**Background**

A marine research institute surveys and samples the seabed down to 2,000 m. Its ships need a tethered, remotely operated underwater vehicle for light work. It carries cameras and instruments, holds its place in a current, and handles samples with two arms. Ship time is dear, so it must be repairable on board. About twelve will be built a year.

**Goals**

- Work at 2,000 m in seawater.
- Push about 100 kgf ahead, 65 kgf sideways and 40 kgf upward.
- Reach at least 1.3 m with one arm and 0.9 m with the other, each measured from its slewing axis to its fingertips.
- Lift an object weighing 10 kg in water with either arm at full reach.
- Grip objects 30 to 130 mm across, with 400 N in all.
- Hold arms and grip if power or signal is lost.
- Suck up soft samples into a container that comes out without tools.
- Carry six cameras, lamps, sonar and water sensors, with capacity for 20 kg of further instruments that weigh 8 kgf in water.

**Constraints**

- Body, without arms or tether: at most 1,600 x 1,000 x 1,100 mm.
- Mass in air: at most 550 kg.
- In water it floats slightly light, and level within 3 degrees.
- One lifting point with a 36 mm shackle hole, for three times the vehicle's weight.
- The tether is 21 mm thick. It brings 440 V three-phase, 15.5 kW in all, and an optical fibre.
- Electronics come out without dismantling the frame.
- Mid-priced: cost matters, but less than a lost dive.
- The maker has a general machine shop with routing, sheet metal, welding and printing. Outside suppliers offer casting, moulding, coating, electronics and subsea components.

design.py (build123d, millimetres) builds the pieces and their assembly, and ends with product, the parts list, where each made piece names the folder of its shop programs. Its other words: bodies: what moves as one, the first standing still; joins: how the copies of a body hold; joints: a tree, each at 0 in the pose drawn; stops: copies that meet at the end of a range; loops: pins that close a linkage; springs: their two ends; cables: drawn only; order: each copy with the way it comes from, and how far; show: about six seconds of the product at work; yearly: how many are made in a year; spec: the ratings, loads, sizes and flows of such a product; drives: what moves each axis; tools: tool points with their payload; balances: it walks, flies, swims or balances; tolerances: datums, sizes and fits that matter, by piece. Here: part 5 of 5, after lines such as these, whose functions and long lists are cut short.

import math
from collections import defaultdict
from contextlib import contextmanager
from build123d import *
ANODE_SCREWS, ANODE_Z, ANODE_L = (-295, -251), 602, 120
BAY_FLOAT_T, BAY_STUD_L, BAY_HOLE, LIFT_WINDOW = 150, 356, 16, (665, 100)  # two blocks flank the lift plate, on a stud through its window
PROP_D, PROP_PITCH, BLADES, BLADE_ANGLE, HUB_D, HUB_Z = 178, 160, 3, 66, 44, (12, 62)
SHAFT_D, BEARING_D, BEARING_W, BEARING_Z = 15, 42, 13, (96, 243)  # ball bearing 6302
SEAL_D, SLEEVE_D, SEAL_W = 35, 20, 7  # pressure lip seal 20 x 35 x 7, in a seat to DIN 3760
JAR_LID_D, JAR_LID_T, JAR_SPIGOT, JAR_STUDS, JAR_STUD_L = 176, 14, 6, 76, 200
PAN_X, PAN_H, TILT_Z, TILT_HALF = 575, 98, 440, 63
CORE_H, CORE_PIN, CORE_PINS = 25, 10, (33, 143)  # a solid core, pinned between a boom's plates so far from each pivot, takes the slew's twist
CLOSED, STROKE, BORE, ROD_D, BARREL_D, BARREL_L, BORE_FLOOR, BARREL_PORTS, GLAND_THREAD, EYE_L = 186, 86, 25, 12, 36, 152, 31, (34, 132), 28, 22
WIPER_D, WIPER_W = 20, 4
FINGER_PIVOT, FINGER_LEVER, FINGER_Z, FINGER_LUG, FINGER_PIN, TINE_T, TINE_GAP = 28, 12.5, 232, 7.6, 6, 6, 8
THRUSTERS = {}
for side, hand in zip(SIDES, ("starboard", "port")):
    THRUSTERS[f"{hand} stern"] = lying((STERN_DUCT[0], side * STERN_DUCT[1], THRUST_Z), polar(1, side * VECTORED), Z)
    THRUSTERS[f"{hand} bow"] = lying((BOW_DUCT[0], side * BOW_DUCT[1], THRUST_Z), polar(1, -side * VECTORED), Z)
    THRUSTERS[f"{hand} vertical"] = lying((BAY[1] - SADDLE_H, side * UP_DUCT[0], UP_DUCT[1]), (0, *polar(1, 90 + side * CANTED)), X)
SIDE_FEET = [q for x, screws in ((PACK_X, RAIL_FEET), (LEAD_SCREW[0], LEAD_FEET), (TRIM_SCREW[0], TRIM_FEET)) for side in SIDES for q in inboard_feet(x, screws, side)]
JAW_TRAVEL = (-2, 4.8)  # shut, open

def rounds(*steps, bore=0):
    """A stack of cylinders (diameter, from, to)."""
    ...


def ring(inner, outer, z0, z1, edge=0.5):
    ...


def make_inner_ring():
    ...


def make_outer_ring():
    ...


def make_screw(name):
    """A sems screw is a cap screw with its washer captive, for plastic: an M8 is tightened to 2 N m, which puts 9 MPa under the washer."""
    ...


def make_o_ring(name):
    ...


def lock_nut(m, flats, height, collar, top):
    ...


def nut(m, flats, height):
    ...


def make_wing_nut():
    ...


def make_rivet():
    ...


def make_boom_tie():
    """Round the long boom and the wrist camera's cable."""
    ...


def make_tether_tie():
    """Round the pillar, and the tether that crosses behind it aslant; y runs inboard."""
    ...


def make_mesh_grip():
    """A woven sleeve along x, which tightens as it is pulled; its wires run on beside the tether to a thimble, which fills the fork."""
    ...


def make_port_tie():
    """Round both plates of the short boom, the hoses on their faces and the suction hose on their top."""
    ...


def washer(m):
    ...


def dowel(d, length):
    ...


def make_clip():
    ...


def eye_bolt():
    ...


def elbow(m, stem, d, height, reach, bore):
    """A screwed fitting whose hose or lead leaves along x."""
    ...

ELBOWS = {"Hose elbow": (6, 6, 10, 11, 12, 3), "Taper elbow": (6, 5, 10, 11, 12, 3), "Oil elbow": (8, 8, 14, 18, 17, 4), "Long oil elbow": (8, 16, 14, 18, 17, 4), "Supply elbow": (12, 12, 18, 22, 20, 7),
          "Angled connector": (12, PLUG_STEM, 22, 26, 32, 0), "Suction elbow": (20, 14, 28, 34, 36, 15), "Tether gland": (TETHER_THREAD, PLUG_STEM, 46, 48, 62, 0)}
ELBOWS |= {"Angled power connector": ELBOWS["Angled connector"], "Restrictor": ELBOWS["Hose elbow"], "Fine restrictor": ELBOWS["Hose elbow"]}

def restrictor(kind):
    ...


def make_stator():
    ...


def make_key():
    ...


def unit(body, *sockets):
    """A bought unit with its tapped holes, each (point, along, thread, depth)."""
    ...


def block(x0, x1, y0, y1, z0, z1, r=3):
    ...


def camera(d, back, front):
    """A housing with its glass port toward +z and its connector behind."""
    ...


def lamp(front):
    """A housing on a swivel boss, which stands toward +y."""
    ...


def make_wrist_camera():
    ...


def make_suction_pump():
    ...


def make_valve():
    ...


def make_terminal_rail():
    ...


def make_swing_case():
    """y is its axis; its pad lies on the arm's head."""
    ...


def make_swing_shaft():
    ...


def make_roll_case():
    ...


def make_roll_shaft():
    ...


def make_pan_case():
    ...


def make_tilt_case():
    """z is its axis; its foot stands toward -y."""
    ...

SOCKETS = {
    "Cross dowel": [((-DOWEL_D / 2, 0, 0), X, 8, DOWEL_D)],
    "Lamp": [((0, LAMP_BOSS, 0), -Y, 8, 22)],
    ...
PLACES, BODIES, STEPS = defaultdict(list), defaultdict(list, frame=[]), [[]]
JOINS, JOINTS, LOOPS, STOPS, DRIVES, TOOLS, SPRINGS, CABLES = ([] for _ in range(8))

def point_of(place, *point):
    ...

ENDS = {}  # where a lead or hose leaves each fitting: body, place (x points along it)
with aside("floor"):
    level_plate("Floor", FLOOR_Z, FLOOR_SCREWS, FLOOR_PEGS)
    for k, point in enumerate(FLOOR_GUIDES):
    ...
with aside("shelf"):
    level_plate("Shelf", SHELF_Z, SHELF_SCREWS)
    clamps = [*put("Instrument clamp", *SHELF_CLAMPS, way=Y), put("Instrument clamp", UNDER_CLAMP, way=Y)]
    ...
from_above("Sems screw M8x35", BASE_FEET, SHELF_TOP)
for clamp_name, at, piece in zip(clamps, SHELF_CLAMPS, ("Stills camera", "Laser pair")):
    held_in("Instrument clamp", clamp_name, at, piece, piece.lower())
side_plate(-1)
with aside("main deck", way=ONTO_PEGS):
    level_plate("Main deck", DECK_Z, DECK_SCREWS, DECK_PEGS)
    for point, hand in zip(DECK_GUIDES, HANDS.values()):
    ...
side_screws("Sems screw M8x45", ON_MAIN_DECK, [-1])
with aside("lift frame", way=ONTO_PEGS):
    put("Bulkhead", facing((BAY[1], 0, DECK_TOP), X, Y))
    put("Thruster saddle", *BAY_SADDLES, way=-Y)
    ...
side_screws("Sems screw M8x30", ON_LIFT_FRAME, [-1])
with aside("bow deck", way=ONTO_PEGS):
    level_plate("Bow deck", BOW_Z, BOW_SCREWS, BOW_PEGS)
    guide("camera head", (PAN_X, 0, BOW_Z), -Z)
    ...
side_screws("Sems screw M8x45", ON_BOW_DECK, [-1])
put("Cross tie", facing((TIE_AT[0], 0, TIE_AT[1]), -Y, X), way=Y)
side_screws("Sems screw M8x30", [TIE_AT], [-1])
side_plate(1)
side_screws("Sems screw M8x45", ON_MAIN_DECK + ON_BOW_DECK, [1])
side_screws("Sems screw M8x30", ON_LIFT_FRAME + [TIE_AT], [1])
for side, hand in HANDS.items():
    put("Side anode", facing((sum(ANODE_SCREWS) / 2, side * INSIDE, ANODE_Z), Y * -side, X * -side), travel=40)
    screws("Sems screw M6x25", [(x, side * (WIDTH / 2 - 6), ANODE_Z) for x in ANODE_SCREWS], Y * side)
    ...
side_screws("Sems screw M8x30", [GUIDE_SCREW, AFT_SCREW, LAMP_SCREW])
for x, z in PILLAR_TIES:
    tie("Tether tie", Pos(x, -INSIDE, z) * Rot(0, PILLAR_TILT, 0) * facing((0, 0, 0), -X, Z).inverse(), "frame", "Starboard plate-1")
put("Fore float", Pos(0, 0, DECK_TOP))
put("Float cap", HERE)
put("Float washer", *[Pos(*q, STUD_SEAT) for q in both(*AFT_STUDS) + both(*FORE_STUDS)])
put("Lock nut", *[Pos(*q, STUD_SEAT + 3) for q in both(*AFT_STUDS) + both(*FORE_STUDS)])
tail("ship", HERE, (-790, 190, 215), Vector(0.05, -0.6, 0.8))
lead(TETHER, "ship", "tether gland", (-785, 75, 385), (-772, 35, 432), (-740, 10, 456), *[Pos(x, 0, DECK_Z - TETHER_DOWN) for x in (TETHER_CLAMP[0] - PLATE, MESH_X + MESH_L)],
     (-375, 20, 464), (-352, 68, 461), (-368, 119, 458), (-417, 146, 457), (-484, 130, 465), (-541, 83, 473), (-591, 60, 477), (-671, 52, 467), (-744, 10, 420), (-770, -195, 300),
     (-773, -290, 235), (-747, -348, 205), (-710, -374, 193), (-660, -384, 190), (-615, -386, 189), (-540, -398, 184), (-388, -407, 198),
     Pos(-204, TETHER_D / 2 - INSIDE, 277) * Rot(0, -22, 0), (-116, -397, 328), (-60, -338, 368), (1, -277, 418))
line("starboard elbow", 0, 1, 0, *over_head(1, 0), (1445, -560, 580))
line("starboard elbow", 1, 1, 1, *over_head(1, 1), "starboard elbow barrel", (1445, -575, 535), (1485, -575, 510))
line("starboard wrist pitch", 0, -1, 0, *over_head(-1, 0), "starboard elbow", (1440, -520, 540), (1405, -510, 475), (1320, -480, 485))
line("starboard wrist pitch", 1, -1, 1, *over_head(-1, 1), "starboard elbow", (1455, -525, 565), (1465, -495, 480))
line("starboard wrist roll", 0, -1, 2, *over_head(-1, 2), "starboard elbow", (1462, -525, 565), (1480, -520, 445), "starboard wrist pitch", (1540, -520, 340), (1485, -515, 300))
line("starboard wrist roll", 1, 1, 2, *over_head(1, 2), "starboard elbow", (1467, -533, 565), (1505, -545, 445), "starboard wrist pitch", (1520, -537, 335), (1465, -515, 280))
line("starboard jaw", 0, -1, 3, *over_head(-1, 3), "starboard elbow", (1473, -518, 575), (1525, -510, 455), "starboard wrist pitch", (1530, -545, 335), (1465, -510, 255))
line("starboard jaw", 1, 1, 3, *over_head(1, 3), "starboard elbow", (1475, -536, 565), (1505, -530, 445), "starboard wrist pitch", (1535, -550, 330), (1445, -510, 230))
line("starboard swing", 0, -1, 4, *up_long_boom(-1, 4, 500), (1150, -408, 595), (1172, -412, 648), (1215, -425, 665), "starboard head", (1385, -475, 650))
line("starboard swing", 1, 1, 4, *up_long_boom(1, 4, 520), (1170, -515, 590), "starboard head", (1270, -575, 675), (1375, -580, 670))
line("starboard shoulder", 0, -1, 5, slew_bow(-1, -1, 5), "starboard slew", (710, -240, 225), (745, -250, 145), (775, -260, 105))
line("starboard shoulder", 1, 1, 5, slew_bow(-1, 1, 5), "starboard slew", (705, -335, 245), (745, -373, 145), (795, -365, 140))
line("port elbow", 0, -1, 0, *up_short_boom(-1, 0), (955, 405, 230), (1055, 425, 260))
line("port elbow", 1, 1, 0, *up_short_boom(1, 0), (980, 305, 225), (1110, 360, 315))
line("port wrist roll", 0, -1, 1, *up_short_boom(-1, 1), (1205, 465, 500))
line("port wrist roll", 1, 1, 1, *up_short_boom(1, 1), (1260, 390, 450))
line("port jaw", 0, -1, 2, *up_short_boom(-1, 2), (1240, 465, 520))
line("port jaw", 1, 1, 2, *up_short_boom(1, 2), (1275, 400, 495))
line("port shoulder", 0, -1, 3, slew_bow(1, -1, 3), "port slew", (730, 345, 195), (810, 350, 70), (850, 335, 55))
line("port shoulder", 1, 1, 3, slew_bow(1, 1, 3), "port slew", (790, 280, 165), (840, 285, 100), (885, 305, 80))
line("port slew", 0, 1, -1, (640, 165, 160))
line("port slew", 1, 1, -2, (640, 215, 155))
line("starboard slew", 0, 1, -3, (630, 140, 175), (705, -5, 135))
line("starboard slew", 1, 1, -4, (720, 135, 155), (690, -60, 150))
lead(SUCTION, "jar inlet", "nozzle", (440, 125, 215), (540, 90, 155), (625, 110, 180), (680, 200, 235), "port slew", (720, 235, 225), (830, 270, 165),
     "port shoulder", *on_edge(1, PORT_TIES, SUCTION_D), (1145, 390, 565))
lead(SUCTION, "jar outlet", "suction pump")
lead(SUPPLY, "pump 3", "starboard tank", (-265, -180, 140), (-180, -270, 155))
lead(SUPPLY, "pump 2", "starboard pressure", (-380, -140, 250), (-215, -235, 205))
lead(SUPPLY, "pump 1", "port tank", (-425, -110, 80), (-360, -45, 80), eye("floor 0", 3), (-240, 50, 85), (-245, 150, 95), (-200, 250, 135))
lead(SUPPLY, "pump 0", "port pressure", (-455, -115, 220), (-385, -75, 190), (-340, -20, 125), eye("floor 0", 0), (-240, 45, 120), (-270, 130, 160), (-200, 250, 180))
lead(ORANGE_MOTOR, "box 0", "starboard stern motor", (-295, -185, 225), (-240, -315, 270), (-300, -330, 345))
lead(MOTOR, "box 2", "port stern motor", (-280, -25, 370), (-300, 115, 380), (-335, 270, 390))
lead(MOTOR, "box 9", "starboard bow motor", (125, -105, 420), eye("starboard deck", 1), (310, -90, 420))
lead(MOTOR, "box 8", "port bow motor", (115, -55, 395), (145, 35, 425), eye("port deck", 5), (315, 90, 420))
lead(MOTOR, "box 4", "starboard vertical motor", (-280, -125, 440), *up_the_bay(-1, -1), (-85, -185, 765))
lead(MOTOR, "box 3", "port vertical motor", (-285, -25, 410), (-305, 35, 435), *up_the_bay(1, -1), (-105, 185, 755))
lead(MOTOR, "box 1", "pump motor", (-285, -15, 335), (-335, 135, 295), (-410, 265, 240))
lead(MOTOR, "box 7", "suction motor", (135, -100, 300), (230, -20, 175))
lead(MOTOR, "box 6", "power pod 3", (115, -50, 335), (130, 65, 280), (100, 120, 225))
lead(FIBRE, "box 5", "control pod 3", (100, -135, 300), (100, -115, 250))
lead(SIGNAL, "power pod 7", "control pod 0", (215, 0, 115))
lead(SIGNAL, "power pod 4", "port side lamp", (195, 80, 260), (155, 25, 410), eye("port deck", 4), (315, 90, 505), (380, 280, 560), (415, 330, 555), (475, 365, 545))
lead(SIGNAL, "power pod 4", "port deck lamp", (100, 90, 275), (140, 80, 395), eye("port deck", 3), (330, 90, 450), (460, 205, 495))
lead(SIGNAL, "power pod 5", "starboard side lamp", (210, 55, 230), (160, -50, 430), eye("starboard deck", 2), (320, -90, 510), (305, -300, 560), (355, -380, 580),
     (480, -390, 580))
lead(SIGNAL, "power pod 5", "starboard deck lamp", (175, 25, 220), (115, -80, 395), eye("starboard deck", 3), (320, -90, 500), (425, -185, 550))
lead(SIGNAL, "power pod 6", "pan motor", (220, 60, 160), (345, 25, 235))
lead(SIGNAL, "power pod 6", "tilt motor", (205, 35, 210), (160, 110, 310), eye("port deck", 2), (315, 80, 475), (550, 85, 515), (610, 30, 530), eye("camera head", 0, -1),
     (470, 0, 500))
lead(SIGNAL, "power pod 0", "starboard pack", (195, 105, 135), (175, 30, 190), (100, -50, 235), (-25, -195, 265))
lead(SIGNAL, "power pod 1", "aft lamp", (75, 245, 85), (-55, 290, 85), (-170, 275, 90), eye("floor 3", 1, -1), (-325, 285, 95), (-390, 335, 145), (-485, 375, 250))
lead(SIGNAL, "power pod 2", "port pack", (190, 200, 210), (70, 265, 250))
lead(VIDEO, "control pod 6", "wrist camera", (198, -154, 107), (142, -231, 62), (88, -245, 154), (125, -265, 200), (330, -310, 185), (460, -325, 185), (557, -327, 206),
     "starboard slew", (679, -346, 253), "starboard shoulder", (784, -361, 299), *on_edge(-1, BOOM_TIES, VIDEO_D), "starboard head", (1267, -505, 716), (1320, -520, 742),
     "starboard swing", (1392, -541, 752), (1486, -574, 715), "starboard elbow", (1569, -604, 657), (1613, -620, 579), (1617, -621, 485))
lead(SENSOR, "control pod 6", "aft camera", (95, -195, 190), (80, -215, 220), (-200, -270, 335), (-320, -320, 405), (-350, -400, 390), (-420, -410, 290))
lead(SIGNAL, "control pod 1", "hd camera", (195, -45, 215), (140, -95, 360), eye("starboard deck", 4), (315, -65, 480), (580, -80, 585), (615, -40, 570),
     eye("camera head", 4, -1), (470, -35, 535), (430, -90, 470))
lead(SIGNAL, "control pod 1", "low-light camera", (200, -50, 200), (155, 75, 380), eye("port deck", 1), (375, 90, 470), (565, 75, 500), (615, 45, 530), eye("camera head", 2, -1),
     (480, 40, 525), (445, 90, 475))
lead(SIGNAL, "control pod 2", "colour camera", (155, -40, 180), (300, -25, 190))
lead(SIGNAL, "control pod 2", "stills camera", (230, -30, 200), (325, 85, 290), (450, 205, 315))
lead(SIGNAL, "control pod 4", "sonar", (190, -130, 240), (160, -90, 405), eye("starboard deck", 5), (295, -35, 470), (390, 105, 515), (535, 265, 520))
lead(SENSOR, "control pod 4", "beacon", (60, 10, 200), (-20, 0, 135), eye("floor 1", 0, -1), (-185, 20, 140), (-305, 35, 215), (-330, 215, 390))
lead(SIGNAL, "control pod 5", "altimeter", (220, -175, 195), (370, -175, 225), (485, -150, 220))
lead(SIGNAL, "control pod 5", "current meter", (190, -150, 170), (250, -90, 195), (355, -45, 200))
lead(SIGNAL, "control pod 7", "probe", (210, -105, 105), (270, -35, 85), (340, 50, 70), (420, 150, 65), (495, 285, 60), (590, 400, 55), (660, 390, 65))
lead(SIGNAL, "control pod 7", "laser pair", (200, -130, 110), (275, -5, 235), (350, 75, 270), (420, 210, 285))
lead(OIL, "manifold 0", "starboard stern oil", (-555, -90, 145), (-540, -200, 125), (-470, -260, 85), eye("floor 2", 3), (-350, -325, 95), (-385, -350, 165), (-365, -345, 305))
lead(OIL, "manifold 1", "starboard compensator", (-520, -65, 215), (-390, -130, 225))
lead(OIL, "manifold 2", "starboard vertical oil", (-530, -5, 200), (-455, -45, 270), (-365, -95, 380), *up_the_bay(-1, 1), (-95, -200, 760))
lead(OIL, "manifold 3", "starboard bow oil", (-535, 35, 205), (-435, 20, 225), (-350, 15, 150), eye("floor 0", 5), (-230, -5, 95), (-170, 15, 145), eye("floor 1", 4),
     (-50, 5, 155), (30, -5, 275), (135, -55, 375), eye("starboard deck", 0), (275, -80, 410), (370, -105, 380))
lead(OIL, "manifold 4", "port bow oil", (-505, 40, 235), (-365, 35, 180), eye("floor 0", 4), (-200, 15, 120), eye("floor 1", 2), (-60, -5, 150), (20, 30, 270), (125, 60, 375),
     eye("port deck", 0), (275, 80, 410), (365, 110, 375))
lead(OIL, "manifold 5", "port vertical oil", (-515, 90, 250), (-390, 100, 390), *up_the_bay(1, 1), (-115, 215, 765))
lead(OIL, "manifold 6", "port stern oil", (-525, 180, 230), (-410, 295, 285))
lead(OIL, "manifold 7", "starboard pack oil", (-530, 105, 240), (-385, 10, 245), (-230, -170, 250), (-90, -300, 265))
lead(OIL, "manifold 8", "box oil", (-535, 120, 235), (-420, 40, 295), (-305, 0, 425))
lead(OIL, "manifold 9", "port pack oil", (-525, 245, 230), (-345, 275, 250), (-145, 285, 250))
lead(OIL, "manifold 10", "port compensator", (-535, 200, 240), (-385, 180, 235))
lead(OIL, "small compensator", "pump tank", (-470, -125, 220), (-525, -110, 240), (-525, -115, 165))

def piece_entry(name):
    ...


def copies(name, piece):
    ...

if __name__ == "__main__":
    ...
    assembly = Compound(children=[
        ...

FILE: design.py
        *copies("Cap screw M8x30", make_screw("Cap screw M8x30")),  # Cap screw M8x30
        *copies("O-ring 78.5x3", make_o_ring("O-ring 78.5x3")),  # O-ring 78.5x3
        *copies("Long oil elbow", elbow(*ELBOWS["Long oil elbow"])),  # Long oil elbow
        *copies("Washer M6", washer(6)),  # Washer M6
        *copies("Small compensator", rounds((66, -204, -190), (60, -190, 20), (12, 20, 36))),  # Small compensator
        *copies("Water probe", rounds((14, -180, -150), (60, -150, 100), (36, 100, 150))),  # Water probe
        *copies("Suction union", rounds((20, -14, 0), (26, 0, 20), bore=15)),  # Suction union
        *copies("Towing eye", eye_bolt()),  # Towing eye
        *copies("Relief valve", rounds((12, -8, 0), (22, 0, 12), (10, 12, 17))),  # Relief valve
        *copies("Fill coupling", rounds((20, -11, 0), (26, 0, 8), (18, 8, 26))),  # Fill coupling
        *copies("O-ring 109.5x3", make_o_ring("O-ring 109.5x3")),  # O-ring 109.5x3
        *copies("Strainer", rounds((20, -5.5, 0), (24, 0, 40), bore=16)),  # Strainer
        *copies("Jar stud", rounds((8, -JAR_STUD_L, 0))),  # Jar stud
        *copies("Stud nut", nut(8, 13, 6.8)),  # Stud nut
        *copies("Wing nut", make_wing_nut()),  # Wing nut
        *copies("Suction elbow", elbow(*ELBOWS["Suction elbow"])),  # Suction elbow
        *copies("Suction pump", unit(make_suction_pump(), *SOCKETS["Suction pump"])),  # Suction pump
        *copies("Current meter", unit(rounds((120, -33, 0), (170, 0, 16), (120, 16, 90), (18, 90, 112)), *SOCKETS["Current meter"])),  # Current meter
        *copies("Altimeter", unit(rounds((60, -20, 0), (104, 0, 16), (60, 16, 110), (18, 110, 132)), *SOCKETS["Altimeter"])),  # Altimeter
        *copies("Clip", make_clip()),  # Clip
        *copies("O-ring 22x2", make_o_ring("O-ring 22x2")),  # O-ring 22x2
        *copies("O-ring 21.5x2", make_o_ring("O-ring 21.5x2")),  # O-ring 21.5x2
        *copies("O-ring 12x2", make_o_ring("O-ring 12x2")),  # O-ring 12x2
        *copies("Taper elbow", elbow(*ELBOWS["Taper elbow"])),  # Taper elbow
        *copies("Rod wiper", ring(ROD_D, WIPER_D, 0, WIPER_W)),  # Rod wiper
        *copies("Boom tie", make_boom_tie()),  # Boom tie
        *copies("Port tie", make_port_tie()),  # Port tie
        *copies("Tether tie", make_tether_tie()),  # Tether tie
        *copies("Mesh grip", make_mesh_grip()),  # Mesh grip
        *copies("Dowel pin 10x55", dowel(CORE_PIN, 55)),  # Dowel pin 10x55
        *copies("Button screw M8x16", make_screw("Button screw M8x16")),  # Button screw M8x16
        *copies("Swing actuator", unit(make_swing_case(), *SOCKETS["Swing actuator"])),  # Swing actuator
        *copies("Swing shaft", make_swing_shaft()),  # Swing shaft
        *copies("Dowel pin 8x40", dowel(8, 40)),  # Dowel pin 8x40
        *copies("Set screw M5x8", make_screw("Set screw M5x8")),  # Set screw M5x8
        *copies("Hose elbow", elbow(*ELBOWS["Hose elbow"])),  # Hose elbow
        *copies("Restrictor", restrictor("Restrictor")),  # Restrictor
        *copies("Fine restrictor", restrictor("Fine restrictor")),  # Fine restrictor
        *copies("Button screw M8x25", make_screw("Button screw M8x25")),  # Button screw M8x25
        *copies("Button screw M6x20", make_screw("Button screw M6x20")),  # Button screw M6x20
        *copies("Dowel pin 16x40", dowel(16, 40)),  # Dowel pin 16x40
        *copies("Button screw M6x8", make_screw("Button screw M6x8")),  # Button screw M6x8
        *copies("Roll motor", unit(make_roll_case(), *SOCKETS["Roll motor"])),  # Roll motor
        *copies("Roll shaft", make_roll_shaft()),  # Roll shaft
        *copies("Wrist camera", make_wrist_camera()),  # Wrist camera
        *copies("O-ring 28x2", make_o_ring("O-ring 28x2")),  # O-ring 28x2
        *copies("Cap screw M5x100", make_screw("Cap screw M5x100")),  # Cap screw M5x100
        *copies("O-ring 21x2", make_o_ring("O-ring 21x2")),  # O-ring 21x2
        *copies("O-ring 20.5x2", make_o_ring("O-ring 20.5x2")),  # O-ring 20.5x2
        *copies("O-ring 10x2", make_o_ring("O-ring 10x2")),  # O-ring 10x2
        *copies("Finger pin", dowel(FINGER_PIN, TINE_GAP + 2 * TINE_T)),  # Finger pin
        *copies("Tine spacer", rounds((10, -TINE_GAP / 2, TINE_GAP / 2), bore=4.2)),  # Tine spacer
        *copies("Tine rivet", make_rivet()),  # Tine rivet
        *copies("Valve", make_valve()),  # Valve
        *copies("Cap screw M4x35", make_screw("Cap screw M4x35")),  # Cap screw M4x35
        *copies("Button screw M5x25", make_screw("Button screw M5x25")),  # Button screw M5x25
        *copies("Countersunk screw M8x30", make_screw("Countersunk screw M8x30")),  # Countersunk screw M8x30
        *copies("Button screw M5x20", make_screw("Button screw M5x20")),  # Button screw M5x20
        *copies("Supply elbow", elbow(*ELBOWS["Supply elbow"])),  # Supply elbow
        *copies("Port plug", rounds((12, -12, 0), (17, 0, 4))),  # Port plug
        *copies("Seal washer", washer(5)),  # Seal washer
        *copies("Button screw M5x8", make_screw("Button screw M5x8")),  # Button screw M5x8
        *copies("Trim lead", unit(block(-60, 60, 0, 60, 0, 55), *SOCKETS["Trim lead"])),  # Trim lead
        *copies("Pan motor", unit(make_pan_case(), *SOCKETS["Pan motor"])),  # Pan motor
        *copies("Pan shaft", unit(rounds((30, PAN_H - 41.9, PAN_H - 11.8), (56, PAN_H - 11.8, PAN_H)), *SOCKETS["Pan shaft"])),  # Pan shaft
        *copies("Cap screw M8x20", make_screw("Cap screw M8x20")),  # Cap screw M8x20
        *copies("Tilt motor", unit(make_tilt_case(), *SOCKETS["Tilt motor"])),  # Tilt motor
        *copies("Tilt shaft", unit(rounds((60, -TILT_HALF, 13.8 - TILT_HALF), (30, 13.8 - TILT_HALF, TILT_HALF - 13.8), (60, TILT_HALF - 13.8, TILT_HALF)), *SOCKETS["Tilt shaft"])),  # Tilt shaft
        *copies("HD camera", camera(60, -60, 75)),  # HD camera
        *copies("Low-light camera", camera(60, -60, 70)),  # Low-light camera
        *copies("Colour camera", camera(60, -60, 80)),  # Colour camera
        *copies("Stills camera", camera(60, -60, 90)),  # Stills camera
        *copies("Laser pair", camera(60, -60, 70)),  # Laser pair
        *copies("Aft camera", unit(lamp(68), *SOCKETS["Aft camera"])),  # Aft camera
        *copies("Lamp", unit(lamp(45), *SOCKETS["Lamp"])),  # Lamp
        *copies("Dowel pin 6x35", dowel(6, 35)),  # Dowel pin 6x35
        *copies("Stator", make_stator()),  # Stator
        *copies("Rotor", rounds((74.2, 162, 228), bore=22)),  # Rotor
        *copies("Bearing inner ring", make_inner_ring()),  # Bearing inner ring
        *copies("Bearing outer ring", make_outer_ring()),  # Bearing outer ring
        *copies("Cap screw M5x16", make_screw("Cap screw M5x16")),  # Cap screw M5x16

        *copies("O-ring 12.5x1.5", make_o_ring("O-ring 12.5x1.5")),  # O-ring 12.5x1.5
        *copies("Wear sleeve", ring(SHAFT_D + 0.02, SLEEVE_D, HUB_Z[1], BEARING_Z[0], 0.3)),  # Wear sleeve
        *copies("Lip seal", ring(SLEEVE_D, SEAL_D, 0, SEAL_W, 0.8)),  # Lip seal
        *copies("O-ring 49x2", make_o_ring("O-ring 49x2")),  # O-ring 49x2
        *copies("Key", make_key()),  # Key
        *copies("Countersunk screw M5x75", make_screw("Countersunk screw M5x75")),  # Countersunk screw M5x75
        *copies("Lock washer", rounds((10.8, 0, 2), bore=6.5)),  # Lock washer
        *copies("Cap screw M6x20", make_screw("Cap screw M6x20")),  # Cap screw M6x20
        *copies("O-ring 77x2", make_o_ring("O-ring 77x2")),  # O-ring 77x2
        *copies("Terminal rail", make_terminal_rail()),  # Terminal rail
        *copies("Tether gland", elbow(*ELBOWS["Tether gland"])),  # Tether gland
        *copies("Beacon", unit(rounds((18, -45, 0), (66, 0, 400), (50, 400, 450)), *SOCKETS["Beacon"])),  # Beacon
        *copies("Aft stud", rounds((10, -430, 0))),  # Aft stud
        *copies("Washer M10", washer(10)),  # Washer M10
        *copies("Lock nut", lock_nut(10, 16, 8.4, 15, 11.4)),  # Lock nut
        *copies("Hanger nut", lock_nut(8, 13, 6.8, 12.2, 9.2)),  # Hanger nut
        *copies("Side anode", unit(block(-ANODE_L / 2, ANODE_L / 2, -44, 18, 0, 20, 12), *SOCKETS["Side anode"])),  # Side anode
        *copies("Sonar", unit(rounds((18, -45, 0), (80, 0, 290), (68, 290, 300), (84, 300, 370)), *SOCKETS["Sonar"])),  # Sonar
        *copies("Fore stud", rounds((10, -330, 0))),  # Fore stud
        *copies("Bay stud", rounds((10, -BAY_STUD_L, 0))),  # Bay stud
        *copies("Sems screw M6x25", make_screw("Sems screw M6x25")),  # Sems screw M6x25
        *copies("Sems screw M6x30", make_screw("Sems screw M6x30")),  # Sems screw M6x30
        *copies("Sems screw M8x25", make_screw("Sems screw M8x25")),  # Sems screw M8x25
        *copies("Sems screw M8x30", make_screw("Sems screw M8x30")),  # Sems screw M8x30
        *copies("Sems screw M8x35", make_screw("Sems screw M8x35")),  # Sems screw M8x35
        *copies("Sems screw M8x45", make_screw("Sems screw M8x45")),  # Sems screw M8x45
        *copies("Sems screw M8x50", make_screw("Sems screw M8x50")),  # Sems screw M8x50
        *copies("Sems screw M8x60", make_screw("Sems screw M8x60")),  # Sems screw M8x60
    ])


SHOW, pose = [], {entry["joint"]: 0 for entry in DRIVES}
for k, (seconds, moves) in enumerate((
        (1.2, {"camera pan": -35, "camera tilt": -30}),
        (1.5, {"starboard slew rod": -12, "starboard shoulder rod": -12, "starboard elbow rod": -35, "starboard wrist pitch rod": 25, "starboard jaw": JAW_TRAVEL[1],
               "port slew rod": 12, "port shoulder rod": -15, "port elbow rod": 15, "port jaw": JAW_TRAVEL[1]}),
        (1.2, {"starboard shoulder rod": -35, "starboard swing": 40, "starboard wrist roll": 120, "port shoulder rod": -32, "port wrist roll": 180, "camera pan": 20}),
        (0.6, {"starboard jaw": JAW_TRAVEL[0], "port jaw": JAW_TRAVEL[0]}),
        (1.5, {"starboard slew rod": 0, "starboard shoulder rod": 10, "starboard elbow rod": 0, "starboard swing": 0, "port shoulder rod": 0, "camera tilt": 10})), 1):
    pose = pose | moves | {f"{name} propeller": 360 * k for name in THRUSTERS}
    SHOW.append({"move": pose, "seconds": seconds})

product = {
    "name": "A Super Mohawk II remotely operated vehicle",
    "yearly": 12,
    "pieces": {name: piece_entry(name) for name in PLACES},
    "bodies": dict(BODIES),
    "joins": JOINS,  # screws and screwed ends are also set with threadlocker, which is not listed
    # Each boom's plates are screwed to its core, and the dowels' holes drilled and reamed through all three; they are tagged as a set, parted for anodising, and pinned after it
    "tolerances": {"together": [["Boom core", "Boom plate"], ["Port boom core", "Port boom plate"]]},
    "joints": JOINTS,
    "stops": STOPS,
    "loops": LOOPS,
    "springs": SPRINGS,
    "drives": DRIVES,
    "tools": TOOLS,
    "balances": True,
    # The vehicle flies from a tether cage, left out like the ship's console: the long umbilical ends there at 3 kV, in step-down transformers.
    # From the cage, 200 m of tether bring 440 V 3~, 27 A in all (it would be 48 A with every thruster at its peak), and an optical fibre to the terminal rail in the junction box.
    #     It has nine sets of three cores of 1.5 mm2, and earth; a thruster's set loses 15 V, 29 V at its peak. It is drawn only to just behind the stern
    #     Each set is switched and protected on the ship: an inverter for each thruster, set to 3.5 A at most, and a contactor with an overload relay each for power unit, suction pump and power pod.
    #     So both pumps start and stop on their own. The insulation monitor and the stop button open the main contactor ahead of them all.
    # 440 V: rail -> MOTOR leads (three phases and earth, 1.5 mm2, 15 A, on plugs that fit no 24 V socket) -> six thrusters (3.5 A each, 7 A peak), power unit (3 A), suction pump (1 A), power pod (2 A).
    # Fibre: coupler on the rail -> Fibre connector -> FIBRE lead -> Fibre connector -> multiplexer in the control pod.
    # 24 V, 25 A: DC supply in the power pod -> SIGNAL leads (8 x 1 mm2, 10 A) -> five lamps (2.5 A each), pan and tilt (1.25 A each, with their potentiometers),
    #     both valve packs (Valve board: twelve coils of 0.2 A, each on a MOSFET), and the control pod. These leads also carry the RS485 pair.
    #     The power pod's Control board dims the lamps; its six outlets are spare. In each pod a Leak probe at the tube's bottom pulls the board's LEAK input low when wet.
    # Control pod: the multiplexer puts video and RS485 on the fibre; its Control board switches the 24 V side of each pair of cameras and sensors, 0.65 A at most, 2.4 A in all, behind a 4 A fuse.
    #     Each outlet is limited to 1.1 A, watched by the controller and fused on its own, so a flooded lead costs that pair alone. The beacon runs on from its own battery.
    # 5 V, 0.1 A: a regulator on each board. Without power, or without a command for 0.5 s, all valves shut, and their pilot checks hold the arms.
    # Oil at 140 bar over the sea: power unit -> SUPPLY hoses -> valve packs -> from each valve two LINE hoses to its one actuator. The small compensator holds the tank 0.5 bar over the sea.
    #     A restrictor in each valve port sets the speed: 0.5 l/min through the 0.35 mm ones, 0.16 l/min through the 0.2 mm ones of jaws and swing.
    # Oil at 0.45 to 0.68 bar over the sea, in two circuits, each with its fill coupling and relief valve; every housing has a bleed screw at its top.
    #     Six thrusters, 3.2 l: starboard compensator. Junction box and valve packs, 3.4 l: port compensator. Each holds 0.44 l; depth and cold take 3% of the oil.
    "cables": CABLES,
    "order": STEPS[0],
    "show": SHOW,
    "spec": {"grams": 420000, "volts": 440, "watts": 15500, "ip": 68,
             "loads": [{"in": "Barrel-2", "bar": 140}, {"in": "Spindle-1", "bar": 140}, {"on": "Claw hub-1", "newtons": 100, "way": [0, 0, -1]}],
             "flows": [{"of": of, "bar": bar, "bore": bore, "in": point_of(ENDS[inlet][1], -2, 0, 0), "out": point_of(ENDS[outlet][1], -2, 0, 0)}
                       for of, bar, bore, inlet, outlet in (("oil", 0.5, 3, "manifold 1", "manifold 6"), ("water", 0.5, 12, "jar inlet", "jar outlet"))]},
}
